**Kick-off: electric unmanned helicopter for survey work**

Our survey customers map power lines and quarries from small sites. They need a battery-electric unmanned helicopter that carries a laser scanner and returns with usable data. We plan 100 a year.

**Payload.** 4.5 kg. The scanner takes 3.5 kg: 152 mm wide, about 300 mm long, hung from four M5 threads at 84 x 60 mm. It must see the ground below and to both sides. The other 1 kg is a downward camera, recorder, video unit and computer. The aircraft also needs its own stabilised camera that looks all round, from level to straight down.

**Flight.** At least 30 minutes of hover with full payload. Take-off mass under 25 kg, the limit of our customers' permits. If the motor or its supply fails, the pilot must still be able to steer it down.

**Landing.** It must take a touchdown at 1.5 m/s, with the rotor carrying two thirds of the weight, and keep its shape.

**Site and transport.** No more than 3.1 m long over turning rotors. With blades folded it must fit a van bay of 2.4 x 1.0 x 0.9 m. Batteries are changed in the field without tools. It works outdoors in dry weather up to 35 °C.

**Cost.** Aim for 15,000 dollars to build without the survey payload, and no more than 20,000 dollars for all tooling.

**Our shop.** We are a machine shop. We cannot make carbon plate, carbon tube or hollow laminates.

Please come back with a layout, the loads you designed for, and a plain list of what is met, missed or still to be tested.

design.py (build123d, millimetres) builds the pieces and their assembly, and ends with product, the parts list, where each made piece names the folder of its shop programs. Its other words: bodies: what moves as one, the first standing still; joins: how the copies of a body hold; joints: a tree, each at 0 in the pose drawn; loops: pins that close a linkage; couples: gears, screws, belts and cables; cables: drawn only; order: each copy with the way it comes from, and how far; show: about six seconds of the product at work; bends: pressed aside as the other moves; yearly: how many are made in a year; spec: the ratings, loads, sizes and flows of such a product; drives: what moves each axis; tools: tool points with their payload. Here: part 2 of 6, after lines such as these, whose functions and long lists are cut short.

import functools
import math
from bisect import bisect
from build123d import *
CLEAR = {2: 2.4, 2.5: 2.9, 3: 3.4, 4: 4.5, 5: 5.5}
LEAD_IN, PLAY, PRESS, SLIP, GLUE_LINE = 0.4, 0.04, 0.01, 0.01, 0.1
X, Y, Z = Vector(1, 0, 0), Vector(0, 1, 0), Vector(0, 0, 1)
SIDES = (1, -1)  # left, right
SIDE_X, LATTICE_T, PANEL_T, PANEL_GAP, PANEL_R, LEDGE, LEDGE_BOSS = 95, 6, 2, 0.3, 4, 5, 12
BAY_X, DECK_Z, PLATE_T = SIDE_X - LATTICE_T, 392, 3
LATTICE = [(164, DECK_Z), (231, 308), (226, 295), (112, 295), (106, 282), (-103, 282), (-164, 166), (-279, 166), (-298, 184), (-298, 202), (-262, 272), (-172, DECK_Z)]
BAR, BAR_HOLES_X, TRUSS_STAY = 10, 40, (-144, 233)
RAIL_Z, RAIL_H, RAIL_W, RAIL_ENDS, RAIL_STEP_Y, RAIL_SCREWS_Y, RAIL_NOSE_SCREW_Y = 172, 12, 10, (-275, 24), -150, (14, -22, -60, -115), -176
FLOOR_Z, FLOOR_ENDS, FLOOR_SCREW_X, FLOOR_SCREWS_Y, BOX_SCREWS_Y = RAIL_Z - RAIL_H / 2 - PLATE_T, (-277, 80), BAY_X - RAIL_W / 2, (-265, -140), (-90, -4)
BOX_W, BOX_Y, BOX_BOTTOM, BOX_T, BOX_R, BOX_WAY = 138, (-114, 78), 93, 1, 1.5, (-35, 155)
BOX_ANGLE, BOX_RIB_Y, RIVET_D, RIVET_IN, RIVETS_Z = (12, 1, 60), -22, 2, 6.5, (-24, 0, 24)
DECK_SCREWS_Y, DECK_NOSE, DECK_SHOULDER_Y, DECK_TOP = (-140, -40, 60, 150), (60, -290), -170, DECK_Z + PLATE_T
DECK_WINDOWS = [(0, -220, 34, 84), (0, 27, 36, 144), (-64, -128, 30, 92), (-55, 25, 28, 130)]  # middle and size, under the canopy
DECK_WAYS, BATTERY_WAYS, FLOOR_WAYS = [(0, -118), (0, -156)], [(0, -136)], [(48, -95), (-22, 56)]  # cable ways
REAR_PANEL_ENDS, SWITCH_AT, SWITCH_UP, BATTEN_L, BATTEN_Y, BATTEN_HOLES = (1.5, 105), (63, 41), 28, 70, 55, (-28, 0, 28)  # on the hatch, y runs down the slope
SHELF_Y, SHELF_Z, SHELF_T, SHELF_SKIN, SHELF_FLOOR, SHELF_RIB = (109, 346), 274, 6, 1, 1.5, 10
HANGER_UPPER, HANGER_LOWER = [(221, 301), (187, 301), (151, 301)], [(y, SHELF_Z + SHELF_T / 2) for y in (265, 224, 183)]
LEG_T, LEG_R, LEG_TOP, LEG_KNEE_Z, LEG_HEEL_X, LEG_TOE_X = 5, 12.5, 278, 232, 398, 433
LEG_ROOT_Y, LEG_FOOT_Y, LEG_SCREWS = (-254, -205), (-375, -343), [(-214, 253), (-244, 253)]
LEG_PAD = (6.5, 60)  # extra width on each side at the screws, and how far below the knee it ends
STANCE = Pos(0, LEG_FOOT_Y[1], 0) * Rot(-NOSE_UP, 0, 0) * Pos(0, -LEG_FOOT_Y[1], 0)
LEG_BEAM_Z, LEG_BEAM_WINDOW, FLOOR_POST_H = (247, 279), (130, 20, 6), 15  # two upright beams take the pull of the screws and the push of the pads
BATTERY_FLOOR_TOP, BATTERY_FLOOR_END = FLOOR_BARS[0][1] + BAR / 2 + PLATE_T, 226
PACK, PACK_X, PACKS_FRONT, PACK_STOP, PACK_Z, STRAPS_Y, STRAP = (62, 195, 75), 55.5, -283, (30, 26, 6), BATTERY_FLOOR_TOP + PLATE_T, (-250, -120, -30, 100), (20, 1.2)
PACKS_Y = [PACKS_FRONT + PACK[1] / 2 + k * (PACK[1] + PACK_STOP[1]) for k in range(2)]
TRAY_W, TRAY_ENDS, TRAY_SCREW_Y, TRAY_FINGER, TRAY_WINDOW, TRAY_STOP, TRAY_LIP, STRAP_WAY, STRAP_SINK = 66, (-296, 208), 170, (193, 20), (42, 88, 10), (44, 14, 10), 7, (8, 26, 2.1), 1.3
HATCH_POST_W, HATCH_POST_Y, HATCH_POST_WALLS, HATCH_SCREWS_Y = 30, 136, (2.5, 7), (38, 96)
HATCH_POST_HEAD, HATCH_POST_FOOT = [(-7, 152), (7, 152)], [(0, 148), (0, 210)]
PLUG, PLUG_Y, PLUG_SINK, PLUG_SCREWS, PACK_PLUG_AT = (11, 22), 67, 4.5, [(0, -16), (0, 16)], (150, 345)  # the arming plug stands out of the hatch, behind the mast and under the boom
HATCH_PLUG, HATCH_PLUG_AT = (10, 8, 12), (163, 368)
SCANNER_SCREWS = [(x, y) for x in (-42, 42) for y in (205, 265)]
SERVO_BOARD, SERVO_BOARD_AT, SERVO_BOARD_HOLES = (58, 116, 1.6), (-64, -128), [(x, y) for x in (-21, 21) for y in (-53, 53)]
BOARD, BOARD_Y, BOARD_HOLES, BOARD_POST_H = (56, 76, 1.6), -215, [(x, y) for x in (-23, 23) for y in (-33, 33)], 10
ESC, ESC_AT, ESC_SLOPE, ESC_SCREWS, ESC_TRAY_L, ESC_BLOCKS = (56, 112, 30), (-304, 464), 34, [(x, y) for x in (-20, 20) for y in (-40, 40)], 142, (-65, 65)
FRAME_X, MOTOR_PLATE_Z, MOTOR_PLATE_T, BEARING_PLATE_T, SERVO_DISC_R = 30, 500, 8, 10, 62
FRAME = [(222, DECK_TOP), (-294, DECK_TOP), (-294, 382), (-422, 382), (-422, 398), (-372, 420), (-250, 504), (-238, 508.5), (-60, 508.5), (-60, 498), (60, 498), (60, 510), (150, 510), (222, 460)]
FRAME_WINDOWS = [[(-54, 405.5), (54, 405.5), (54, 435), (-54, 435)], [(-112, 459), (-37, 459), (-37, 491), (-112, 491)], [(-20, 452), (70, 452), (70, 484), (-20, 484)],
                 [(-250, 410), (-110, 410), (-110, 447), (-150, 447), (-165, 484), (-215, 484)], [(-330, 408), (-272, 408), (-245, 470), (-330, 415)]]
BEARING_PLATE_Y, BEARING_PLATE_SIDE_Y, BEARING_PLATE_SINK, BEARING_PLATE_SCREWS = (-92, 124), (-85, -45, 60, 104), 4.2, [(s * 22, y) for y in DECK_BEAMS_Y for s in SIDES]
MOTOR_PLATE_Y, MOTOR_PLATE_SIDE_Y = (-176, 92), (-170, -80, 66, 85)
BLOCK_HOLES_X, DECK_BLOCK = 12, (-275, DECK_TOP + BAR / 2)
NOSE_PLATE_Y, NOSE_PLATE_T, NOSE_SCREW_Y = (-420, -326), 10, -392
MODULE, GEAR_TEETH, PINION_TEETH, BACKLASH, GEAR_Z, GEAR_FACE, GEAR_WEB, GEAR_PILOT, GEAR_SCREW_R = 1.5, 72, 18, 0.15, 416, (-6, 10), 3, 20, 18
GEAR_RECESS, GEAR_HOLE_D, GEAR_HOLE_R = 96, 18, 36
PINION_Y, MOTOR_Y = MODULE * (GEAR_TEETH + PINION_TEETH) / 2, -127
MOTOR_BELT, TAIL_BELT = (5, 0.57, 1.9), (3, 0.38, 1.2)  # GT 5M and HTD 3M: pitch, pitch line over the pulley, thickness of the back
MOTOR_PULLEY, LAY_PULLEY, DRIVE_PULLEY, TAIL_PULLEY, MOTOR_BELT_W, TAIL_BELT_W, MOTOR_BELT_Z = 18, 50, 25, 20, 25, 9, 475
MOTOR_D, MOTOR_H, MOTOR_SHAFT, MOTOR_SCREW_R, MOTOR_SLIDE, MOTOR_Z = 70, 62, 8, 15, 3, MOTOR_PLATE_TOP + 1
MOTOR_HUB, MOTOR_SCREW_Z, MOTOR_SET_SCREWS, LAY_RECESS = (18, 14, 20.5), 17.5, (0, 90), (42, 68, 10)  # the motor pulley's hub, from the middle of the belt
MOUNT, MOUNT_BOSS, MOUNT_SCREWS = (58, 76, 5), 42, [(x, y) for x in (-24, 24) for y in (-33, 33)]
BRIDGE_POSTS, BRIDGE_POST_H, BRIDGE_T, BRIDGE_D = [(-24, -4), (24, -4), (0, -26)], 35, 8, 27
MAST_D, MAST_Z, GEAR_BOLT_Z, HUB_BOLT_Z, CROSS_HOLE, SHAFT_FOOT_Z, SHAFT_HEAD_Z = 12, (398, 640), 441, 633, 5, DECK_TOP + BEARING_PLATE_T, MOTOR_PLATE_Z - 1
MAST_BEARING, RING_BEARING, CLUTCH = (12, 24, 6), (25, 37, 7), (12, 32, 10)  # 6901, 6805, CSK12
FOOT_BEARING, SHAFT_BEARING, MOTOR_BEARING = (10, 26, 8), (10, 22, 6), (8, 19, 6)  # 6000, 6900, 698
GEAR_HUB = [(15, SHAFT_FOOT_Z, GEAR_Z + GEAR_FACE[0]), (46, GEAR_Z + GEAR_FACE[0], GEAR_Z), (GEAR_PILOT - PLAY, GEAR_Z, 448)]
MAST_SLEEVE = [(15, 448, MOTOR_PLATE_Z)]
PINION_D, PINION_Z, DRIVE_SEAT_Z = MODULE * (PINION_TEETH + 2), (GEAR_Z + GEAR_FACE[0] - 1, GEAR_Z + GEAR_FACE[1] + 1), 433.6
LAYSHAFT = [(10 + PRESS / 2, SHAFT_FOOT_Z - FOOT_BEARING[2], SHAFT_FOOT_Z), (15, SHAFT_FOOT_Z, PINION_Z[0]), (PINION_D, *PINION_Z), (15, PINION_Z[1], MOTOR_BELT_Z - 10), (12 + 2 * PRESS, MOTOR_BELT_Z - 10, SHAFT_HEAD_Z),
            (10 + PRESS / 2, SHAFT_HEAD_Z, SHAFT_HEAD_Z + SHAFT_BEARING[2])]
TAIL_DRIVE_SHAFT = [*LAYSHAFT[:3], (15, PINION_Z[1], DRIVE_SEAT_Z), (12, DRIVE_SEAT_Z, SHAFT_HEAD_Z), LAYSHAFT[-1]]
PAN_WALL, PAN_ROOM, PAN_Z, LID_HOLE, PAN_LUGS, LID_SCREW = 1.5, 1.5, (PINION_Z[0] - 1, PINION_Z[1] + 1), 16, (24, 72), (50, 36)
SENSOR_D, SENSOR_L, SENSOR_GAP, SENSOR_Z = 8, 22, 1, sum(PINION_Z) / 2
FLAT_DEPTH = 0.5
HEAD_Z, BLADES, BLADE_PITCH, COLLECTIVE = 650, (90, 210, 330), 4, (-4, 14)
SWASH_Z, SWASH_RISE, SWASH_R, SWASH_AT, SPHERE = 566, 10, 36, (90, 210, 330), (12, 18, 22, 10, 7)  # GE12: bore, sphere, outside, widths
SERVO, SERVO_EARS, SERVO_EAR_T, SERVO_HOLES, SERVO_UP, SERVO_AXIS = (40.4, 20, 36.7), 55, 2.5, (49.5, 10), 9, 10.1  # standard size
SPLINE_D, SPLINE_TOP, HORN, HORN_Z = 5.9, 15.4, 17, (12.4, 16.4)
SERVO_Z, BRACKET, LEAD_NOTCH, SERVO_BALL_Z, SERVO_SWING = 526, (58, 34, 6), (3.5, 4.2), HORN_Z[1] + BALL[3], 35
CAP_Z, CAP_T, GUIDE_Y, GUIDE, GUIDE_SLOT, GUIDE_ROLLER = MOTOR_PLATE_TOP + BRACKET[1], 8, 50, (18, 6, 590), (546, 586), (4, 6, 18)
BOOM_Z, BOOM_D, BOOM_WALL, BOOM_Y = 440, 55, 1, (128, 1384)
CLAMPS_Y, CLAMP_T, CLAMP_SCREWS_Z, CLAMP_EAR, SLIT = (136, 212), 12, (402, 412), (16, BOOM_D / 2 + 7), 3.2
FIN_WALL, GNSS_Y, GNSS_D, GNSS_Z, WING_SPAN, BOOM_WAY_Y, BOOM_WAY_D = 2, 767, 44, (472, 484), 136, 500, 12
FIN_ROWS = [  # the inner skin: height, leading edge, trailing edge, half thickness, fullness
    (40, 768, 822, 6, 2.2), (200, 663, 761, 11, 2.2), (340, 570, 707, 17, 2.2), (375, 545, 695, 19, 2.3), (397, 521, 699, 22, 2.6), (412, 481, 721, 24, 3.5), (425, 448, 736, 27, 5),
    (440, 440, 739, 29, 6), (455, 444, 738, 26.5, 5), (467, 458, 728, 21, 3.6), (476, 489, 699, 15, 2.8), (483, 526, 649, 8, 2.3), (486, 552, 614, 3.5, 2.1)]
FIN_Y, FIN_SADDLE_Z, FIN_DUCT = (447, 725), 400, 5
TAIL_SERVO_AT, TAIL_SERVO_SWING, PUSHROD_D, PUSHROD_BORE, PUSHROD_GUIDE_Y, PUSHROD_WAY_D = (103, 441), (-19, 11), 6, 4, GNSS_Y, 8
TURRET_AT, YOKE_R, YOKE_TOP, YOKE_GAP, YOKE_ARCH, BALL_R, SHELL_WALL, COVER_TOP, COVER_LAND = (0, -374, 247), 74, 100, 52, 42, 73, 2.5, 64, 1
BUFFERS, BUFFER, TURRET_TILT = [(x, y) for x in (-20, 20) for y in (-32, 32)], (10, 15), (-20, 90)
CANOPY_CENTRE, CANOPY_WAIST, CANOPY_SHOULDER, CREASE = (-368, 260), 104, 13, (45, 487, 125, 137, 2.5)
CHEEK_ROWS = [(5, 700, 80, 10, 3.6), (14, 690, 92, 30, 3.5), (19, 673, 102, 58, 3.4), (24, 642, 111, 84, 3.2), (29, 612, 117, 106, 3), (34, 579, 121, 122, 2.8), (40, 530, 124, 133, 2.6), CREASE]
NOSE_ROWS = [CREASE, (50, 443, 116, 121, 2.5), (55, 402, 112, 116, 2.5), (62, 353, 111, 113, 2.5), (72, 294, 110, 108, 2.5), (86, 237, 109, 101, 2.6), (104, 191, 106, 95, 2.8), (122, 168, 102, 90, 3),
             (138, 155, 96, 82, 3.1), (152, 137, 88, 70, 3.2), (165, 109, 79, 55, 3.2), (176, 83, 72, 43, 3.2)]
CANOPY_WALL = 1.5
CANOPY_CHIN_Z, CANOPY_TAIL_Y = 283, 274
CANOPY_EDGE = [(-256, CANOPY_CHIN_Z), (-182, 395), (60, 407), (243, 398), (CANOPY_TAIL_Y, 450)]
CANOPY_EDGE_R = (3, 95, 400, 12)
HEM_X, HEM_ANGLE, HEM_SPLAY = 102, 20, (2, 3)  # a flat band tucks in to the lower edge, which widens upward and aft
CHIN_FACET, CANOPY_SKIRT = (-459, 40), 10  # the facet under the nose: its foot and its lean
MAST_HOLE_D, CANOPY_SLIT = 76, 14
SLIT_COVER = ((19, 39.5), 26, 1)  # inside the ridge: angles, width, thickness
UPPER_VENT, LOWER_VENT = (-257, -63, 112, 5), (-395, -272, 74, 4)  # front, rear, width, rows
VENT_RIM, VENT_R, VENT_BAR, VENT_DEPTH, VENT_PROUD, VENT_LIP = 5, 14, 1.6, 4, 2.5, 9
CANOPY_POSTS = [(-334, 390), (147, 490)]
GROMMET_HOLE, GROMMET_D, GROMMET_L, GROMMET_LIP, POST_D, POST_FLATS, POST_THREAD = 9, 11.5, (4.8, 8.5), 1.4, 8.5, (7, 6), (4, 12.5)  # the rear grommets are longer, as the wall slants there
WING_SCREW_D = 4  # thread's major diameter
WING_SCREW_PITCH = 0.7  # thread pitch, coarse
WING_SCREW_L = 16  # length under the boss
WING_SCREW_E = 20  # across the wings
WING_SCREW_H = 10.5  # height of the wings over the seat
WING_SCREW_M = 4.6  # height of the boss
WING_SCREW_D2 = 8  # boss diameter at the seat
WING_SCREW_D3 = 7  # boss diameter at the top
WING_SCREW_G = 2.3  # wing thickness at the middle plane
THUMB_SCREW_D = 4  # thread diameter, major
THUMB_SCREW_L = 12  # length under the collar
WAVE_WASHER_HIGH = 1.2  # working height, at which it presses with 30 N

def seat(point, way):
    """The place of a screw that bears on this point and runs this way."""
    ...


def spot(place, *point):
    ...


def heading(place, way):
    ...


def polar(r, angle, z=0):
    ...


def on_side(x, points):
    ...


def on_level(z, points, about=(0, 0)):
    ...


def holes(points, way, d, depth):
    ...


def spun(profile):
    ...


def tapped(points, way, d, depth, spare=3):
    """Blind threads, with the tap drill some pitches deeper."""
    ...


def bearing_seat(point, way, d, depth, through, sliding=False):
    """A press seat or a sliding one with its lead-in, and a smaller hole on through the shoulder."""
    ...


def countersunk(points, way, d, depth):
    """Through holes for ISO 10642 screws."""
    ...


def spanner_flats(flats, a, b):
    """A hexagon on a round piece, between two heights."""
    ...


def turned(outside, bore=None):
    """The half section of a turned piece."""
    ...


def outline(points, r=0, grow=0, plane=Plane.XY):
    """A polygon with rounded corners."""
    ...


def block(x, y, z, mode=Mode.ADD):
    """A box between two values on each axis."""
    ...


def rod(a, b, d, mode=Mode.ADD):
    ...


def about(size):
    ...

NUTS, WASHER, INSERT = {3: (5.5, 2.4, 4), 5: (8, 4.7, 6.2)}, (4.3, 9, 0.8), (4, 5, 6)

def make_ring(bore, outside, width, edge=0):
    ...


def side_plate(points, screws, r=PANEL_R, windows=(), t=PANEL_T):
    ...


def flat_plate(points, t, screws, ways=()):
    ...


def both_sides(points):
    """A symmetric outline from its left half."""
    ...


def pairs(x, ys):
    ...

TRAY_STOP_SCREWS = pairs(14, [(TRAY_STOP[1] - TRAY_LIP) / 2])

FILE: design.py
@functools.cache
def make_battery_tray():
    (nose, tail), notch, under = TRAY_ENDS, TRAY_STOP[0] / 2 + 0.3, PACKS_FRONT - TRAY_LIP + 2
    with BuildPart() as tray:
        with BuildSketch():
            add(outline(both_sides([(notch, under), (notch, nose + 4), (notch + 3, nose), (TRAY_W / 2 - 2, nose), (TRAY_W / 2, nose + 10), (TRAY_W / 2, tail)]), 2.1))
            with Locations(*pairs((PACK[0] + STRAP_WAY[0]) / 2, STRAPS_Y)):
                RectangleRounded(*STRAP_WAY, mode=Mode.SUBTRACT)
            with Locations(*[(0, y) for y in PACKS_Y]):
                RectangleRounded(*TRAY_WINDOW, mode=Mode.SUBTRACT)
            with Locations((0, TRAY_FINGER[0])):
                Circle(TRAY_FINGER[1] / 2, mode=Mode.SUBTRACT)
        extrude(amount=PLATE_T)
        with Locations(*[(0, y) for y in STRAPS_Y]):  # the straps lie sunk in its underside
            Box(TRAY_W, STRAP_WAY[1], 2 * STRAP_SINK, mode=Mode.SUBTRACT)
        holes([(0, TRAY_SCREW_Y, 0)], Z, CLEAR[THUMB_SCREW_D], PLATE_T)
    return tray.part


@functools.cache
def make_pack_stop():
    with BuildPart() as stop:
        with BuildSketch():
            RectangleRounded(*PACK_STOP[:2], 3)
        extrude(amount=PACK_STOP[2])
    return stop.part


@functools.cache
def make_tray_stop():
    """The front pack bears on its lip, which holds the tray's nose down."""
    wide, long, high = TRAY_STOP
    with BuildPart() as stop:
        block(about(wide), (0, long), (0, high))
        block(about(wide), (long - TRAY_LIP, long), (0, PLATE_T + 0.3), Mode.SUBTRACT)
        holes(on_level(0, TRAY_STOP_SCREWS), Z, 3, high)
    return stop.part


BOARD_POSTS = [(x, y + BOARD_Y) for x, y in BOARD_HOLES] + [(x + SERVO_BOARD_AT[0], y + SERVO_BOARD_AT[1]) for x, y in SERVO_BOARD_HOLES]


def make_deck():
    screws = pairs(SIDE_X - LATTICE_T / 2, DECK_SCREWS_Y) + pairs(BLOCK_HOLES_X, [DECK_BLOCK[0]]) + BOARD_POSTS + HATCH_POST_HEAD
    with BuildPart() as deck:
        add(flat_plate(both_sides([DECK_NOSE, (SIDE_X + 0.5, DECK_SHOULDER_Y), (SIDE_X + 0.5, LATTICE[0][0])]), PLATE_T, screws, DECK_WAYS))
        holes(on_level(0, BEARING_PLATE_SCREWS), Z, CLEAR[4], PLATE_T)
        with BuildSketch():
            for x, y, wide, long in DECK_WINDOWS:
                with Locations((x, y)):
                    RectangleRounded(wide, long, 8)
        extrude(amount=PLATE_T, mode=Mode.SUBTRACT)
    return deck.part


REAR_RUN = Vector(0, *LATTICE[1]) - Vector(0, *LATTICE[0])
REAR_PLACE = Plane((0, *LATTICE[0]), x_dir=X, z_dir=X.cross(REAR_RUN)).location
BATTEN_X = BAY_X - 0.3 - BAR / 2
REAR_SCREWS, SWITCHES, HATCH_SCREWS = pairs(BATTEN_X, [BATTEN_Y + y for y in BATTEN_HOLES]), pairs(SWITCH_AT[0], SWITCH_AT[1:]), [(0, y) for y in HATCH_SCREWS_Y]
PLUG_PLACE = REAR_PLACE * Pos(0, PLUG_Y, -PLUG_SINK)
PACK_PLUG_PLACES = [Plane((s * HATCH_POST_W / 2, *PACK_PLUG_AT), x_dir=s * Y, z_dir=s * X).location for s in SIDES]
HATCH_PLUG_PLACE = Plane((HATCH_POST_W / 2, *HATCH_PLUG_AT), x_dir=Y, z_dir=X).location


def make_rear_panel():
    """The battery hatch. It comes off only when the arming plug is pulled."""
    with BuildPart() as panel:
        add(flat_plate(both_sides([(SIDE_X, y) for y in REAR_PANEL_ENDS]), PANEL_T, REAR_SCREWS))
        holes(on_level(0, SWITCHES), Z, 6.4, PANEL_T)
        holes(on_level(0, HATCH_SCREWS), Z, CLEAR[THUMB_SCREW_D], PANEL_T)
        with BuildSketch():
            with Locations((0, PLUG_Y)):
                RectangleRounded(PLUG[0] + 6, PLUG[1] + 1, 2.1)
        extrude(amount=PANEL_T, mode=Mode.SUBTRACT)
    return panel.part


@functools.cache
def make_hatch_batten():
    with BuildPart() as batten:
        Box(BAR, BATTEN_L, BAR)
        holes([(0, y, BAR / 2) for y in BATTEN_HOLES], -Z, 3, BAR)
    return batten.part


def make_hatch_post():
    """Ties the battery floor to the deck, guides the trays, and carries the hatch and all sockets. It is open toward the cable channel."""
    (side, rim), half = HATCH_POST_WALLS, HATCH_POST_W / 2
    shape = [(HATCH_POST_Y, DECK_Z), (HATCH_POST_Y, BATTERY_FLOOR_TOP), (BATTERY_FLOOR_END, BATTERY_FLOOR_TOP), tuple(spot(REAR_PLACE, 0, REAR_PANEL_ENDS[1], 0))[1:], LATTICE[0]]
    with BuildPart() as post:
        extrude(outline(shape, plane=Plane.YZ), amount=half, both=True)
        extrude(outline([(y - 2 * rim * (y == HATCH_POST_Y), z) for y, z in shape], 2, -rim, Plane.YZ), amount=half - side, both=True, mode=Mode.SUBTRACT)
        block(about(2 * PACK_X - TRAY_W - 1), (HATCH_POST_Y, BATTERY_FLOOR_END), (BATTERY_FLOOR_TOP, PACK_Z))
        with Locations(PLUG_PLACE):
            Box(PLUG[0] + 5, 44, 8.5, align=(Align.CENTER, Align.CENTER, Align.MAX))
            Box(PLUG[0] + 6, 41, PLUG_SINK, align=(Align.CENTER, Align.CENTER, Align.MIN), mode=Mode.SUBTRACT)
        for place in (PLUG_PLACE, *PACK_PLUG_PLACES):
            for x, y in PLUG_SCREWS:
                rod(spot(place, x, y, 0), spot(place, x, y, -8.5), 7)
            holes([spot(place, *p, 0) for p in PLUG_SCREWS], heading(place, -Z), 2.2, 8.5)
            with Locations(place):
                Box(PLUG[0] + 0.6, PLUG[1] + 0.6, 20, mode=Mode.SUBTRACT)
        with Locations(HATCH_PLUG_PLACE):
            Box(HATCH_PLUG[0] + 0.3, HATCH_PLUG[1] + 0.3, 2 * side, mode=Mode.SUBTRACT)
        with Locations(REAR_PLACE * Pos(0, 24, 0)):  # the lead between the switches crosses here
            Box(HATCH_POST_W, 8, 9, mode=Mode.SUBTRACT)
        holes([spot(REAR_PLACE, *p, 0) for p in HATCH_SCREWS], heading(REAR_PLACE, -Z), INSERT[1], THUMB_SCREW_L)
        holes(on_level(DECK_Z, HATCH_POST_HEAD), -Z, 2.2, rim)
        holes(on_level(BATTERY_FLOOR_TOP, HATCH_POST_FOOT), Z, 2.2, rim)
    return post.part


def make_shelf():
    with BuildPart() as shelf:
        extrude(outline(both_sides([(SIDE_X, y) for y in SHELF_Y]), 2), amount=SHELF_T, dir=Z)
        (inner, first), (_, second) = SCANNER_SCREWS[2:]
        xs = [(-SIDE_X + SHELF_RIB, -inner - SHELF_RIB / 2), (-inner + SHELF_RIB / 2, inner - SHELF_RIB / 2), (inner + SHELF_RIB / 2, SIDE_X - SHELF_RIB)]
        ys = [(SHELF_Y[0] + 5, first - SHELF_RIB / 2), (first + SHELF_RIB / 2, second - SHELF_RIB / 2), (second + SHELF_RIB / 2, SHELF_Y[1] - 5)]
        with BuildSketch(Plane.XY.offset(SHELF_FLOOR)):  # pockets under the skin
            for (a, b), (c, d) in [(x, y) for x in xs for y in ys]:
                with Locations(((a + b) / 2, (c + d) / 2)):
                    RectangleRounded(b - a, d - c, 6)
        extrude(amount=SHELF_T, mode=Mode.SUBTRACT)
        countersunk(on_level(SHELF_T, SCANNER_SCREWS), -Z, 5, SHELF_T)
        for s in SIDES:
            tapped([(s * SIDE_X, y, SHELF_T / 2) for y, _ in HANGER_LOWER], -s * X, 3, 7)
    return shelf.part


def make_shelf_skin():
    with BuildPart() as skin:
        extrude(outline(both_sides([(SIDE_X, y) for y in SHELF_Y]), 2), amount=SHELF_SKIN, dir=Z)
        holes(on_level(0, SCANNER_SCREWS), Z, 11.5, SHELF_SKIN)
    return skin.part


def strip_section(points, t, r, plane):
    """The section of a strip of thickness t along a centre line, with inner bend radius r."""
    line = [Vector(*p) for p in points]
    ways = [(b - a).normalized() for a, b in zip(line, line[1:])]
    normals = [Vector(-w.Y, w.X) for w in ways]
    mitres = [normals[0], *[(a + b) / (1 + a.dot(b)) for a, b in zip(normals, normals[1:])], normals[-1]]
    with BuildSketch(plane) as section:
        with BuildLine():
            Polyline(*[p + m * (t / 2) for p, m in zip(line, mitres)], *[p - m * (t / 2) for p, m in zip(line, mitres)][::-1], close=True)
        make_face()
        for k in range(1, len(line) - 1):
            turn = math.copysign(1, ways[k - 1].cross(ways[k]).Z)
            for s in SIDES:
                fillet(section.vertices().sort_by_distance(line[k] + mitres[k] * (s * t / 2))[0], r if s == turn else r + t)
    return section.sketch


BOX_H, BOX_RELIEF, BOX_FLANGE_END = FLOOR_Z - BOX_BOTTOM, BOX_R + BOX_T + 0.3, RAIL_ENDS[1] - sum(BOX_Y) / 2
BOX_ANGLE_PLACES = [Plane((s * (BOX_W / 2 - BOX_T), y, BOX_BOTTOM + BOX_H / 2), x_dir=-s * X, z_dir=-s * way * Z).location for s in SIDES for y, way in ((BOX_Y[0] + BOX_T, 1), (BOX_RIB_Y, 1), (BOX_Y[1] - BOX_T, -1))]
BOX_PLACE, RIVET_PLACES = Pos(0, sum(BOX_Y) / 2, BOX_BOTTOM), [p * seat((-BOX_T, RIVET_IN, z), X) for p in BOX_ANGLE_PLACES for z in RIVETS_Z]


def make_belly_box():
    """A folded tray about the middle of its underside, with two flanges."""
    wall, end, mid = (BOX_W - BOX_T) / 2, (BOX_Y[1] - BOX_Y[0] - BOX_T) / 2, BOX_T / 2
    with BuildPart() as box:
        extrude(strip_section([(-BAY_X, BOX_H - mid), (-wall, BOX_H - mid), (-wall, mid), (wall, mid), (wall, BOX_H - mid), (BAY_X, BOX_H - mid)], BOX_T, BOX_R, Plane.XZ), amount=end + mid - BOX_RELIEF, both=True)
        extrude(strip_section([(-end, BOX_H - 1), (-end, mid), (end, mid), (end, BOX_H - 1)], BOX_T, BOX_R, Plane.YZ), amount=BOX_W / 2 - BOX_RELIEF, both=True)
        for s in SIDES:  # the flanges end with the floor rails
            block((s * (wall - BOX_T), s * BAY_X), (BOX_FLANGE_END, end), (BOX_H - BOX_RELIEF, BOX_H), Mode.SUBTRACT)
        holes(on_level(BOX_H, pairs(FLOOR_SCREW_X, BOX_SCREWS_Y), (0, -sum(BOX_Y) / 2)), -Z, CLEAR[3], BOX_T)
        for rivet in RIVET_PLACES:
            holes([rivet.position - BOX_PLACE.position], heading(rivet, -Z), RIVET_D + 0.1, BOX_T)
        holes([(BOX_WAY[0], -end - mid, BOX_WAY[1] - BOX_BOTTOM)], Y, GROMMET_HOLE, BOX_T)  # for the turret's lead
    return box.part


@functools.cache
def make_box_angle():
    """Closes a corner of the belly box, or stiffens a side."""
    wide, t, long = BOX_ANGLE
    with BuildPart() as angle:
        with BuildSketch():
            Polygon((0, 0), (wide, 0), (wide, t), (t, t), (t, wide), (0, wide), align=None)
        extrude(amount=long / 2, both=True)
        holes([(0, RIVET_IN, z) for z in RIVETS_Z], X, RIVET_D + 0.1, t)
    return angle.part


LEG_LINE = [(SIDE_X + LEG_T / 2, LEG_TOP), (SIDE_X + LEG_T / 2, LEG_KNEE_Z), (LEG_HEEL_X, LEG_T / 2), (LEG_TOE_X, LEG_T / 2)]
LEG_SLOPE = math.degrees(math.atan2(LEG_KNEE_Z - LEG_T / 2, LEG_HEEL_X - SIDE_X - LEG_T / 2))
LEG_BENDS, LEG_CORNER = (90 - LEG_SLOPE, LEG_SLOPE), 6
LEG_SETBACKS = [(LEG_R + LEG_T / 2) * math.tan(math.radians(a / 2)) for a in LEG_BENDS]
LEG_STRAIGHT = math.dist(LEG_LINE[1], LEG_LINE[2]) - sum(LEG_SETBACKS)


@functools.cache
def make_leg_left():
    down = Vector(math.cos(math.radians(LEG_SLOPE)), 0, -math.sin(math.radians(LEG_SLOPE)))
    strip = Plane(Vector(LEG_LINE[1][0], 0, LEG_KNEE_Z) + down * LEG_SETBACKS[0], x_dir=down, z_dir=down.cross(Y))
    with BuildPart() as leg:
        extrude(strip_section(LEG_LINE, LEG_T, LEG_R, Plane.XZ), amount=400)
        wide, run = LEG_PAD
        front, rear = [[(-70, a + s * wide), (0, a + s * wide), (run, a + (b - a) * run / LEG_STRAIGHT), (LEG_STRAIGHT, b), (LEG_STRAIGHT + 70, b)] for a, b, s in zip(LEG_ROOT_Y, LEG_FOOT_Y, (-1, 1))]
        plan = front + rear[::-1]
        extrude(outline(plan, plane=strip), amount=60, both=True, mode=Mode.INTERSECT)
        fillet(leg.edges().filter_by(Axis.X).group_by(Axis.Z)[-1] + leg.edges().filter_by(Axis.Z).group_by(Axis.X)[-1], LEG_CORNER)
        holes(on_side(SIDE_X, LEG_SCREWS), X, CLEAR[5], LEG_T)
    return leg.part


def make_leg_right():
    return mirror(make_leg_left(), Plane.YZ)


@functools.cache
def make_leg_beam():
    low, high = LEG_BEAM_Z
    with BuildPart() as beam:
        with BuildSketch(Plane.XZ):
            with Locations((0, (low + high) / 2)):
                Rectangle(2 * BAY_X, high - low)
                RectangleRounded(*LEG_BEAM_WINDOW, mode=Mode.SUBTRACT)
        extrude(amount=BAR / 2, both=True)
        holes(on_level(high, pairs(BAR_HOLES_X, [0])), -Z, 3, BAR)
        for s in SIDES:
            tapped([(s * BAY_X, 0, LEG_SCREWS[0][1])], -s * X, 5, 17.5)
    return beam.part


# Upper frame
ESC_PLACE = Pos(0, *ESC_AT) * Rot(ESC_SLOPE, 0, 0)
ESC_BLOCK_PLACES = [ESC_PLACE * Pos(0, y, -PANEL_T - BAR / 2) for y in ESC_BLOCKS]
BLOCK_PLACES = [Pos(0, *DECK_BLOCK), *ESC_BLOCK_PLACES]
FRAME_SCREWS = [*[(y, DECK_TOP + BEARING_PLATE_T / 2) for y in BEARING_PLATE_SIDE_Y], *[(y, MOTOR_PLATE_Z + MOTOR_PLATE_T / 2) for y in MOTOR_PLATE_SIDE_Y],
                *[(p.position.Y, p.position.Z) for p in BLOCK_PLACES], (NOSE_SCREW_Y, CANOPY_POSTS[0][1]), *[(y, z) for y in CLAMPS_Y for z in CLAMP_SCREWS_Z]]
SERVO_MID = SERVO[0] / 2 - SERVO_AXIS
EAR_HOLES = [(SERVO_MID + x, y) for x in about(SERVO_HOLES[0]) for y in about(SERVO_HOLES[1])]
SERVO_WINDOW = (SERVO[0] + 0.5, SERVO[1] + 0.5, 2.1)
PAN_SCREWS, LID_SCREWS = [pairs(x, about(2 * y)) for x, y in (PAN_LUGS, LID_SCREW)]


@functools.cache
def make_upper_frame():
    servo = [(TAIL_SERVO_AT[0] + y, TAIL_SERVO_AT[1] + x) for x, y in EAR_HOLES]
    with BuildPart() as frame:
        add(side_plate(FRAME, FRAME_SCREWS + servo, 2.5, FRAME_WINDOWS, PLATE_T))
        holes(on_side(0, CANOPY_POSTS), X, CLEAR[4], PLATE_T)
        with BuildSketch(Plane.YZ):
            with Locations((TAIL_SERVO_AT[0], TAIL_SERVO_AT[1] + SERVO_MID)):
                RectangleRounded(*SERVO_WINDOW, rotation=90)
            with Locations((CLAMPS_Y[0], BOOM_Z + CLAMP_EAR[1])):  # way to the clamp's screw
                Circle(4)
        extrude(amount=PLATE_T, mode=Mode.SUBTRACT)
    return frame.part


def side_threads(ys, z, d=3):
    for s in SIDES:
        tapped([(s * FRAME_X, y, z) for y in ys], -s * X, d, d + 5)

def make_bearing_plate():
    with BuildPart() as plate:
        with BuildSketch():
            with Locations((0, sum(BEARING_PLATE_Y) / 2)):
                Rectangle(2 * FRAME_X, BEARING_PLATE_Y[1] - BEARING_PLATE_Y[0])
            with Locations((0, -PINION_Y / 2), (0, PINION_Y / 2), (0, 1.5 * PINION_Y)):
                RectangleRounded(30, 32, 6, mode=Mode.SUBTRACT)
        extrude(amount=BEARING_PLATE_T)
        bearing_seat((0, 0, BEARING_PLATE_T), -Z, *MAST_BEARING[1:], 20)
        for y in (-PINION_Y, PINION_Y):
            bearing_seat((0, y, BEARING_PLATE_T), -Z, *FOOT_BEARING[1:], 21, sliding=True)
        with Locations(*on_level(BEARING_PLATE_T, BEARING_PLATE_SCREWS)):
            CounterBoreHole(CLEAR[4] / 2, 3.75, BEARING_PLATE_SINK)
        holes(on_level(0, PAN_SCREWS), Z, 3, BEARING_PLATE_T)
        side_threads(BEARING_PLATE_SIDE_Y, BEARING_PLATE_T / 2)
    return plate.part


BRACKET_FEET = [spot(Rot(0, 0, a), SWASH_R - HORN + SERVO_MID + u, SERVO_BALL_Z + BRACKET[2] / 2, 0) for a in SWASH_AT for u in about(SERVO_HOLES[0])]
GUIDE_FEET = pairs(5.5, [GUIDE_Y])
MOTOR_SCREWS = [polar(MOTOR_SCREW_R, a) for a in (45, 135, 225, 315)]


def make_motor_plate():
    with BuildPart() as plate:
        with BuildSketch() as plan:
            with Locations((0, sum(MOTOR_PLATE_Y) / 2)):
                Rectangle(2 * FRAME_X, MOTOR_PLATE_Y[1] - MOTOR_PLATE_Y[0])
            Circle(SERVO_DISC_R + 4)
            with Locations(*pairs(FRAME_X + 20, about(2 * 76))):
                RectangleRounded(40, 40, 3.5, mode=Mode.SUBTRACT)
            with Locations(*[polar(41, a - 28) for a in SWASH_AT]):  # lightening holes, which pass the servo leads
                Circle(11, mode=Mode.SUBTRACT)
            with Locations((0, MOTOR_Y)):
                SlotCenterToCenter(MOTOR_SLIDE, MOUNT_BOSS + 0.2, rotation=90, mode=Mode.SUBTRACT)
                with Locations(*MOUNT_SCREWS):  # the motor's mount slides to tighten the belt
                    SlotCenterToCenter(MOTOR_SLIDE, CLEAR[4], rotation=90, mode=Mode.SUBTRACT)
        extrude(amount=MOTOR_PLATE_T)
        bearing_seat((0, 0, 0), Z, *MAST_BEARING[1:], 20)
        for y in (-PINION_Y, PINION_Y):
            bearing_seat((0, y, 0), Z, SHAFT_BEARING[1], LAYSHAFT[-1][2] + WAVE_WASHER_HIGH - MOTOR_PLATE_Z, 16, sliding=True)
        holes(BRACKET_FEET + on_level(0, GUIDE_FEET), Z, CLEAR[3], MOTOR_PLATE_T)
        side_threads(MOTOR_PLATE_SIDE_Y, MOTOR_PLATE_T / 2)
    return plate.part


MOUNT_Z = MOTOR_PLATE_Z - MOUNT[2]
BRIDGE_Z, MOTOR_SCREW_SEAT = MOUNT_Z - BRIDGE_POST_H - BRIDGE_T, MOTOR_Z - 8


def make_motor_mount():
    """Carries the motor and the bridge with its third bearing, so that they slide as one."""
    with BuildPart() as mount:
        with BuildSketch(Plane.XY.offset(MOUNT_Z)):
            RectangleRounded(*MOUNT[:2], 5)
        extrude(amount=MOUNT[2])
        rod((0, 0, MOUNT_Z), (0, 0, MOTOR_Z), MOUNT_BOSS)
        holes([(0, 0, MOUNT_Z)], Z, MOTOR_HUB[0] + 2, 20)
        holes([p + Z * MOUNT_Z for p in MOTOR_SCREWS], Z, CLEAR[4], 20)
        holes([p + Z * MOUNT_Z for p in MOTOR_SCREWS], Z, 7.5, MOTOR_SCREW_SEAT - MOUNT_Z)
        holes(on_level(MOUNT_Z, MOUNT_SCREWS), Z, 4, MOUNT[2])
        holes(on_level(MOUNT_Z, BRIDGE_POSTS), Z, 3, MOUNT[2])
    return mount.part


def make_motor_bridge():
    with BuildPart() as bridge:
        with BuildSketch() as plan:
            Circle(BRIDGE_D / 2)
            for x, y in BRIDGE_POSTS:
                SlotCenterPoint((x / 2, y / 2), (x, y), 9)
            fillet([v for v in plan.vertices() if abs(math.hypot(v.X, v.Y) - BRIDGE_D / 2) < 0.01], 3.2)
        extrude(amount=BRIDGE_T)
        bearing_seat((0, 0, BRIDGE_T), -Z, *MOTOR_BEARING[1:], 15)
        holes(on_level(0, BRIDGE_POSTS), Z, CLEAR[3], BRIDGE_T)  # it centres itself on the shaft before its screws are tightened
    return bridge.part


def make_nose_plate():
    with BuildPart() as plate:
        with BuildSketch():
            with Locations((0, sum(NOSE_PLATE_Y) / 2)):
                Rectangle(2 * FRAME_X, NOSE_PLATE_Y[1] - NOSE_PLATE_Y[0])
            with Locations(TURRET_AT[:2]):
                RectangleRounded(30, 50, 6, mode=Mode.SUBTRACT)
        extrude(amount=NOSE_PLATE_T / 2, both=True)
        holes(on_level(NOSE_PLATE_T / 2, BUFFERS, TURRET_AT), -Z, CLEAR[3], NOSE_PLATE_T)
        side_threads([NOSE_SCREW_Y], 0)
        side_threads([CANOPY_POSTS[0][0]], 0, 4)
    return plate.part


def make_controller_tray():
    return flat_plate(both_sides([(FRAME_X - 0.3, y) for y in about(ESC_TRAY_L)]), PANEL_T, ESC_SCREWS + pairs(BLOCK_HOLES_X, ESC_BLOCKS), [(0, -15), (0, 15)])


def circuit_board(size, screws):
    with BuildPart() as board:
        Box(*size, align=(Align.CENTER, Align.CENTER, Align.MIN))
        holes(on_level(0, screws), Z, 3.2, size[2])
    return board.part


def make_power_board():
    return circuit_board(BOARD, BOARD_HOLES)


def make_servo_board():
    return circuit_board(SERVO_BOARD, SERVO_BOARD_HOLES)


# Canopy, grilles and fin.
def blend(rows, at):
    """The row that lies at this value of the first column, on smooth curves through all rows."""
    k = min(max(bisect([r[0] for r in rows], at) - 1, 0), len(rows) - 2)

    def slope(i, c):
        a, b = rows[max(i - 1, 0)], rows[min(i + 1, len(rows) - 1)]
        if a is rows[i] or b is rows[i]:
            return (b[c] - a[c]) / (b[0] - a[0])
        h, g = rows[i][0] - a[0], b[0] - rows[i][0]
        return ((rows[i][c] - a[c]) / h * g + (b[c] - rows[i][c]) / g * h) / (g + h)

    h = rows[k + 1][0] - rows[k][0]
    t = (at - rows[k][0]) / h
    return [(1 + 2 * t) * (1 - t) ** 2 * rows[k][c] + t * (1 - t) ** 2 * h * slope(k, c) + t * t * (3 - 2 * t) * rows[k + 1][c] + t * t * (t - 1) * h * slope(k + 1, c) for c in range(1, len(rows[0]))]


def canopy_point(angle, s):
    """The left skin: s runs from 0 on the ridge to 1 near the fan's centre."""
    reach, middle, end, n = blend(CHEEK_ROWS if angle < CREASE[0] else NOSE_ROWS, angle)
    t = 1 - (1 - 5 / reach) * s**n
    flank = CANOPY_WAIST * (1 - t) * (1 - 2 * t) + middle * 4 * t * (1 - t) + end * t * (2 * t - 1)
    y, z, _ = polar(reach * t, angle) + Vector(CANOPY_CENTRE)
    return Vector(flank * (1 - t**CANOPY_SHOULDER) ** (1 / n), y, z)


def canopy_normal(angle, s):
    return (canopy_point(angle, s + 0.005) - canopy_point(angle, s - 0.005 * (s > 0))).cross(canopy_point(angle - 0.5, s) - canopy_point(angle + 0.5, s)).normalized()


def canopy_curve(angle, lift, reach=1, steps=22):
    """One section from right to left, lifted off the skin (sunk into it, if negative) within the section's plane."""
    across, points = Vector(0, -math.sin(math.radians(angle)), math.cos(math.radians(angle))), []
    for s in (reach * k / steps for k in range(steps + 1)):
        n = canopy_normal(angle, s)
        way = n - across * n.dot(across)
        way = Vector(0, way.Y, way.Z) if s == 0 else way
        points.append(canopy_point(angle, s) + way * (lift / way.dot(n)))
    return Edge.make_spline([Vector(-p.X, p.Y, p.Z) for p in points[:0:-1]] + points, parameters=list(range(2 * steps + 1)))


def hem_section(out, rise, s):
    """The side view down to a line that runs so far outside and above the canopy's lower edge."""
    corners = [(-800, CANOPY_CHIN_Z), *CANOPY_EDGE[:3], (600, 380), (600, 900), (-800, 900)]
    with BuildSketch() as side:
        add(outline(corners, grow=-rise))
        fillet(side.vertices().sort_by_distance((CANOPY_EDGE[1][0] - rise / 2, CANOPY_EDGE[1][1] + rise, 0))[0], CANOPY_EDGE_R[1] + rise)
    chin = Pos(0, *CANOPY_EDGE[0])
    return chin * Pos(s * (HEM_X + out), 0, 0) * Rot(0, s * HEM_SPLAY[0], -s * HEM_SPLAY[1]) * chin.inverse() * Plane.YZ.location * side.sketch.wire()


@functools.cache
def canopy_body(lift):
    """The closed moulding, with a skirt beyond the edge that it is trimmed to."""
    lofts, slope, (chin, lean) = [], math.tan(math.radians(HEM_ANGLE)), CHIN_FACET
    for end, count, crowd in ((CHEEK_ROWS[0][0], 20, 0), (NOSE_ROWS[-1][0], 36, 0.65)):
        curves = [canopy_curve(CREASE[0] + (end - CREASE[0]) * k / count * (1 - crowd + crowd * k / count), lift) for k in range(count + 1)]
        lofts.append(Solid.make_loft([Wire([curve, Edge.make_line(curve @ 1, curve @ 0)]) for curve in curves]))
    hem = [hem_section(lift * math.hypot(1, slope) + slope * rise, rise, s) for s in SIDES for rise in (100, -CANOPY_SKIRT)[::s]]
    with BuildPart() as body:
        add(lofts)
        add(Solid.make_loft(hem, ruled=True), mode=Mode.INTERSECT)
        split(bisect_by=Plane((0, chin, CANOPY_CHIN_Z), z_dir=heading(Rot(lean, 0, 0), Y)).offset(-lift))
        low, high = [Vector(0, *corner) for corner in CANOPY_EDGE[-2:]]
        split(bisect_by=Plane(low, z_dir=X.cross(high - low)).offset(-CANOPY_SKIRT))
    return body.part


def canopy_side_outline():
    with BuildSketch(Plane.YZ) as outline:
        Polygon((-520, CANOPY_CHIN_Z), *CANOPY_EDGE, (CANOPY_TAIL_Y, 630), (-520, 630), align=None)
        for corner, r in zip(CANOPY_EDGE, CANOPY_EDGE_R):
            fillet(outline.vertices().sort_by_distance((*corner, 0))[0], r)
    return outline.sketch


def vent_outline(vent, inset):
    front, rear, width, _ = vent
    return outline(both_sides([(width / 2 - inset, front + inset), (width / 2 - inset, rear - inset)]), VENT_R - inset)


def canopy_top_openings():
    with BuildSketch() as openings:
        Circle(MAST_HOLE_D / 2)
        Rectangle(CANOPY_SLIT, CANOPY_TAIL_Y + 20, align=(Align.CENTER, Align.MIN))
        add([vent_outline(vent, VENT_RIM - 2) for vent in (UPPER_VENT, LOWER_VENT)])
    return openings.sketch


def make_canopy():
    with BuildPart() as shell:
        add(canopy_body(0))
        extrude(canopy_side_outline(), amount=150, both=True, mode=Mode.INTERSECT)
        add(canopy_body(-CANOPY_WALL), mode=Mode.SUBTRACT)
        extrude(Pos(0, 0, 430) * canopy_top_openings(), amount=200, mode=Mode.SUBTRACT)
        holes(on_side(150, CANOPY_POSTS), -X, GROMMET_HOLE, 300)
    return shell.part


def canopy_layer(angles, reach, outer, inner, lip=0):
    """A sheet across the canopy's back between two lifts; lip raises its front end."""
    sections = []
    for k in range(13):
        angle = angles[0] + (angles[1] - angles[0]) * k / 12
        a, b = [canopy_curve(angle, lift, reach, 6) for lift in (outer + lip * max(k - 7, 0) ** 2 / 16, inner)]
        sections.append(Wire([a, Edge.make_line(a @ 1, b @ 1), b, Edge.make_line(b @ 0, a @ 0)]))
    return Solid.make_loft(sections)


def grille(vent, angles, reach, lip=0):
    front, rear, width, rows = vent
    row = (rear - front - 2 * VENT_RIM + VENT_BAR) / rows
    with BuildPart() as bars:  # a spigot in the window, with the bars
        with BuildSketch(Plane.XY.offset(430)):
            add(vent_outline(vent, VENT_RIM - 1.3))
            add(vent_outline(vent, VENT_RIM + 0.5), mode=Mode.SUBTRACT)
            with Locations((0, (front + rear) / 2)):
                Rectangle(VENT_BAR, rear - front - 2 * VENT_RIM)
                with GridLocations(0, row, 1, rows - 1):
                    Rectangle(width - 2 * VENT_RIM, VENT_BAR)
        extrude(amount=200)
        add(canopy_layer(angles, reach, VENT_PROUD - 1, -VENT_DEPTH), mode=Mode.INTERSECT)
    with BuildPart() as rim:
        with BuildSketch(Plane.XY.offset(430)):
            add(vent_outline(vent, 0))
            add(vent_outline(vent, VENT_RIM), mode=Mode.SUBTRACT)
        extrude(amount=200)
        add(canopy_layer(angles, reach, VENT_PROUD, GLUE_LINE, lip), mode=Mode.INTERSECT)
        add(bars.part)
    return rim.part


def make_upper_grille():
    return grille(UPPER_VENT, (47, 71), 0.21)


def make_lower_grille():
    return grille(LOWER_VENT, (69, 100), 0.2, VENT_LIP)


def make_slit_cover():
    """A rubber flap, bonded along its left edge, keeps the rain out of the slit."""
    (angles, wide, t), under = SLIT_COVER, -CANOPY_WALL - 2 * GLUE_LINE
    with BuildPart() as strip:
        add(canopy_layer(angles, 0.14, under, under - t))
        block(about(wide), about(1200), (CANOPY_CHIN_Z, HEAD_Z), Mode.INTERSECT)
    return strip.part


def make_mast_trim():
    """Rubber edging round the mast hole, open at the slit."""
    with BuildPart() as lip:
        add(Pos(0, 0, 560) * make_ring(MAST_HOLE_D - 3, MAST_HOLE_D + 5, 70))
        add(canopy_layer((38, 48), 0.14, 1.8, GLUE_LINE), mode=Mode.INTERSECT)
    with BuildPart() as trim:
        add(Pos(0, 0, 560) * make_ring(MAST_HOLE_D - 2.6, MAST_HOLE_D - 0.1, 70))
        add(canopy_layer((38, 48), 0.14, 1.2, -3), mode=Mode.INTERSECT)
        add(lip.part)
        block(about(CANOPY_SLIT), (0, 60), (560, 630), Mode.SUBTRACT)
    return trim.part


def post_steps(end):
    return [(4, FRAME_X - 7, FRAME_X + PLATE_T - 1.4), (3, FRAME_X + PLATE_T - 1.4, FRAME_X + PLATE_T), (POST_D, FRAME_X + PLATE_T, end)]


@functools.cache
def make_canopy_post(end):
    with BuildPart() as post:
        revolve(turned(post_steps(end)), Axis.Z)
        tapped([(0, 0, end)], -Z, *POST_THREAD)
        spanner_flats(POST_FLATS[0], end - POST_FLATS[1], end)
    return post.part


@functools.cache
def make_grommet(long):
    """Drawn squeezed into its hole."""
    with BuildPart() as grommet:
        add(spun([(2, 0), (GROMMET_D / 2, 0), (GROMMET_D / 2, 1.2), (GROMMET_HOLE / 2, GROMMET_LIP), (GROMMET_HOLE / 2, long - GROMMET_LIP), (GROMMET_D / 2, long - 1.2), (GROMMET_D / 2, long), (2, long)]))
    return grommet.part


def make_wing_screw_screw():
    lobe = 0.165 * WING_SCREW_E
    with BuildPart() as screw:
        with Locations((0, 0, WING_SCREW_M / 2)):
            Cone(WING_SCREW_D2 / 2, WING_SCREW_D3 / 2, WING_SCREW_M)
        for side in (-1, 1):
            with BuildSketch(Plane.XZ):
                with Locations((side * (WING_SCREW_E / 2 - lobe), WING_SCREW_H - lobe)):
                    Circle(lobe)
                with Locations((side * WING_SCREW_D3 / 4, 0.55 * WING_SCREW_M)):
                    Rectangle(WING_SCREW_D3 / 4, 0.7 * WING_SCREW_M)
                make_hull()
            extrude(amount=WING_SCREW_G / 2, both=True, taper=8)  # cast, so thinner away from the middle plane
        with Locations((0, 0, -WING_SCREW_L / 2)):
            Cylinder(WING_SCREW_D / 2, WING_SCREW_L)
        chamfer(screw.edges().group_by(Axis.Z)[0], 0.6 * WING_SCREW_PITCH)
    return screw.part


def fin_point(z, angle):
    """The inner skin; the angle runs from the trailing edge over the left side."""
    lead, trail, half, n = blend(FIN_ROWS, z)
    c, s = math.cos(math.radians(angle)), math.sin(math.radians(angle))
    reach, slim = (abs(c) ** n + abs(s) ** n) ** (-1 / n), 0.11 * (1 - math.tanh((z - 370) / 25))
    return Vector(half * reach * s * (1 - slim * reach * c), (lead + trail) / 2 + (trail - lead) / 2 * reach * c, z)


def fin_section(z, lift, level=True):
    """One section, lifted off the inner skin: within its plane, or square to the skin."""
    points = []
    for angle in range(0, 360, 12):
        way = (fin_point(z + 0.5, angle) - fin_point(z - 0.5, angle)).cross(fin_point(z, angle + 2) - fin_point(z, angle - 2)).normalized()
        points.append(fin_point(z, angle) + (Vector(way.X, way.Y) / (1 - way.Z**2) if level else way) * lift)
    return Wire([Edge.make_spline(points, periodic=True, parameters=list(range(len(points) + 1)))])


def fin_body(lift):
    """Fin and saddle, with the collars that lie on the boom and the duct for the aerial's lead."""
    foot, top = FIN_ROWS[0][0], FIN_ROWS[-1][0]
    levels = [top - (top - foot) * (0.96 * t**2.4 + 0.04 * t) for t in (1 - k / 35 for k in range(36))]
    sections = [fin_section(z, lift, z == foot) for z in levels[:-1]] + [Pos(0, 0, lift) * fin_section(top, lift / 20)]
    with BuildPart() as body:
        add(Solid.make_loft(sections))
        r, front, rear = BOOM_D / 2 + GLUE_LINE + lift, FIN_Y[0] - 10, FIN_Y[1] + 20
        add(seat((0, 0, BOOM_Z), -Y) * spun([(0, front - r / 2), (r, front), (r, rear), (0, rear + r / 2)]))
        with BuildSketch(Plane.XZ.offset(-FIN_Y[1] - 10 - lift)):
            with Locations((0, GNSS_Z[0] - 5)):
                SlotCenterToCenter(20, FIN_DUCT + 2 * lift, rotation=90)
        extrude(amount=80)
        split(bisect_by=Plane(STANCE.inverse()).offset(FIN_WALL - lift))  # the sole lies flat on the ground
    return body.part


def make_fin():
    with BuildPart() as fin:
        add(fin_body(FIN_WALL))
        add(fin_body(0), mode=Mode.SUBTRACT)
        for end, s in zip(FIN_Y, SIDES):
            block(about(100), (end, end - s * 55), (FIN_SADDLE_Z, 500), Mode.SUBTRACT)
    return fin.part


# Main drive
def gear_outline(teeth, z):
    """Involute teeth of 20 degrees, one of them on +x."""
    pitch = MODULE * teeth / 2
    base, tip, root = pitch * math.cos(math.radians(20)), pitch + MODULE, pitch - 1.25 * MODULE

    def half(r):
        a, b = math.acos(base / max(r, base)), math.radians(20)
        return math.degrees((math.pi * MODULE / 2 - BACKLASH) / (2 * pitch) + math.tan(b) - b - math.tan(a) + a)

    low, edges = max(base, root), []
    for k in range(teeth):
        at, step = 360 * k / teeth, 360 / teeth
        for s in SIDES:
            edges.append(Edge.make_three_point_arc(*[polar(r, at + s * half(r), z) for r in (low, (low + tip) / 2, tip)]))
            if low > root:
                edges.append(Edge.make_line(polar(root, at + s * half(low), z), polar(low, at + s * half(low), z)))
        edges.append(Edge.make_three_point_arc(*[polar(tip, at + s * half(tip), z) for s in (-1, 0, 1)]))
        edges.append(Edge.make_three_point_arc(polar(root, at + half(low), z), polar(root, at + step / 2, z), polar(root, at + step - half(low), z)))
    return Face(Wire(edges))


def cut_teeth(teeth, a, b):
    blank = Face(Wire.make_circle(MODULE * teeth / 2 + 3, Plane.XY.offset(a)), [gear_outline(teeth, a).outer_wire()])
    extrude(blank, amount=b - a, dir=Z, mode=Mode.SUBTRACT)


GEAR_D = MODULE * (GEAR_TEETH + 2)
GEAR_RIM, GEAR_BORE = [(GEAR_D, *GEAR_FACE)], [(GEAR_RECESS, GEAR_FACE[0], 0), (GEAR_PILOT + 1.2, 0, 0.6), (GEAR_PILOT, 0.6, GEAR_WEB), (GEAR_RECESS, GEAR_WEB, GEAR_FACE[1])]
GEAR_SCREWS = [polar(GEAR_SCREW_R, a) for a in range(0, 360, 60)]
MAST = [(MAST_D - 0.02, *MAST_Z)]


def make_main_gear():
    with BuildPart() as gear:
        revolve(turned(GEAR_RIM, GEAR_BORE), Axis.Z)
        cut_teeth(GEAR_TEETH, *GEAR_FACE)
        holes(GEAR_SCREWS, Z, CLEAR[4], GEAR_WEB)
        holes([polar(GEAR_HOLE_R, a) for a in range(30, 360, 60)], Z, GEAR_HOLE_D, GEAR_WEB)
    return gear.part


def pan_plan(wall):
    """Round the three gears; with a wall, it has the bosses for the lids' screws."""
    with BuildSketch() as plan:
        Circle(GEAR_D / 2 + PAN_ROOM + wall)
        with Locations((0, -PINION_Y), (0, PINION_Y)):
            Circle(PINION_D / 2 + PAN_ROOM + wall)
        if wall:
            for x, y in LID_SCREWS:
                SlotCenterPoint((x / 2, y / 2), (x, y), 6)
    return plan.sketch


PAN_SHAFTS = [(0, y) for y in (-PINION_Y, 0, PINION_Y)]


def make_gear_pan():
    """Holds the gears' grease. Its three collars stand on the bearing plate, round the sealed bearings."""
    floor, top = PAN_Z
    with BuildPart() as pan:
        extrude(Pos(0, 0, top) * pan_plan(PAN_WALL), amount=floor - PAN_WALL - top)
        for x, y in PAN_SHAFTS:
            rod((x, y, SHAFT_FOOT_Z), (x, y, floor), FOOT_BEARING[1] + 6)
        for x, y in PAN_SCREWS:
            block((0.7 * x, x), (y - 4, y + 4), (SHAFT_FOOT_Z, floor))
            rod((x, y, SHAFT_FOOT_Z), (x, y, floor), 8)
        rod((GEAR_D / 2, 0, SENSOR_Z), (GEAR_D / 2 + 13, 0, SENSOR_Z), SENSOR_D + 4)
        extrude(Pos(0, 0, top) * pan_plan(0), amount=floor - top, mode=Mode.SUBTRACT)
        holes(on_level(floor, PAN_SHAFTS), -Z, FOOT_BEARING[1] + 1, floor - SHAFT_FOOT_Z)
        holes(on_level(floor, PAN_SCREWS), -Z, CLEAR[3], floor - SHAFT_FOOT_Z)
        holes(on_level(top, LID_SCREWS), -Z, 1.7, 7)
        holes([(GEAR_D / 2, 0, SENSOR_Z)], X, SENSOR_D + 0.3, 14)
    return pan.part


@functools.cache
def make_gear_lid():
    """The left half; turned round, it is the right one."""
    with BuildPart() as lid:
        extrude(pan_plan(PAN_WALL), amount=PAN_WALL)
        split(bisect_by=Plane.YZ.offset(GLUE_LINE))
        holes(on_level(0, PAN_SHAFTS), Z, LID_HOLE, PAN_WALL)
        holes([(0, 0, 0)], Z, GEAR_PILOT + 1, PAN_WALL)
        holes(on_level(0, LID_SCREWS), Z, 2.6, PAN_WALL)
    return lid.part


def make_gear_hub():
    with BuildPart() as hub:
        revolve(turned(GEAR_HUB, MAST_D), Axis.Z)
        holes([p + Z * GEAR_Z for p in GEAR_SCREWS], -Z, 4, GEAR_Z - GEAR_HUB[1][1])
        for s in SIDES:
            block((s * 9, s * 12), about(20), (GEAR_BOLT_Z - 6, 450), Mode.SUBTRACT)
        holes([(9, 0, GEAR_BOLT_Z)], -X, CROSS_HOLE, 18)
    return hub.part


def make_mast():
    with BuildPart() as mast:
        revolve(turned(MAST), Axis.Z)
        holes([(MAST_D / 2, 0, GEAR_BOLT_Z)], -X, CROSS_HOLE, MAST_D)
        holes([(0, -MAST_D / 2, HUB_BOLT_Z)], Y, CROSS_HOLE, MAST_D)
    return mast.part


def make_mast_sleeve():
    with BuildPart() as sleeve:
        revolve(turned(MAST_SLEEVE, MAST_D + 0.1), Axis.Z)
    return sleeve.part


def make_layshaft():
    with BuildPart() as shaft:
        revolve(turned(LAYSHAFT), Axis.Z)
        cut_teeth(PINION_TEETH, *PINION_Z)
    return shaft.part


DRIVE_SCREW_Z, DRIVE_FLAT = BOOM_Z + 10, 8


def make_tail_drive_shaft():
    with BuildPart() as shaft:
        revolve(turned(TAIL_DRIVE_SHAFT), Axis.Z)
        cut_teeth(PINION_TEETH, *PINION_Z)
        block((6 - FLAT_DEPTH, 7), about(10), (DRIVE_SCREW_Z - DRIVE_FLAT / 2, DRIVE_SCREW_Z + DRIVE_FLAT / 2), Mode.SUBTRACT)
    return shaft.part


def pulley_r(belt, teeth):
    return teeth * belt[0] / (2 * math.pi) - belt[1]


@functools.cache
def make_pulley(belt, teeth, face, bore, flanged=True, hubs=(), screw_z=None, screw=3, angles=(0,)):
    """A timing pulley about the middle of its teeth; hubs are (diameter, from, to)."""
    r = pulley_r(belt, teeth)
    with BuildPart() as pulley:
        with BuildSketch():
            Circle(r)
            with PolarLocations(r - 0.12 * belt[0], teeth):
                Circle(0.31 * belt[0], mode=Mode.SUBTRACT)
        extrude(amount=face / 2, both=True)
        for d, a, b in [*hubs, *[(2 * r + 4.6, s * face / 2, s * (face / 2 + 1.2)) for s in SIDES if flanged]]:
            rod((0, 0, a), (0, 0, b), d)
        rod((0, 0, -30), (0, 0, 30), bore, Mode.SUBTRACT)
        if screw_z is not None:
            for a in angles:
                holes([polar(1, a, screw_z)], polar(1, a), screw, 20)
    return pulley.part


def make_layshaft_pulley():
    face = MOTOR_BELT_W + 1
    with BuildPart() as pulley:
        add(make_pulley(MOTOR_BELT, LAY_PULLEY, face, CLUTCH[1] - 3 * PRESS, False))
        add([Pos(0, 0, z) * make_ring(*LAY_RECESS) for z in (-face / 2, face / 2 - LAY_RECESS[2])], mode=Mode.SUBTRACT)
    return pulley.part


def make_motor_belt():  # teeth left off
    def loop(out):
        (r1, r2), span = [pulley_r(MOTOR_BELT, n) + out for n in (LAY_PULLEY, MOTOR_PULLEY)], -MOTOR_Y - PINION_Y
        lean = math.degrees(math.asin((r1 - r2) / span))
        big, small = [polar(r1, a) for a in (-lean, 90, 180 + lean)], [polar(r2, a) - Y * span for a in (180 + lean, 270, -lean)]
        return Wire([Edge.make_three_point_arc(*big), Edge.make_line(big[2], small[0]), Edge.make_three_point_arc(*small), Edge.make_line(small[2], big[0])])

    with BuildPart() as belt:
        extrude(Face(loop(MOTOR_BELT[2]), [loop(0.02)]), amount=MOTOR_BELT_W / 2, both=True)
    return belt.part
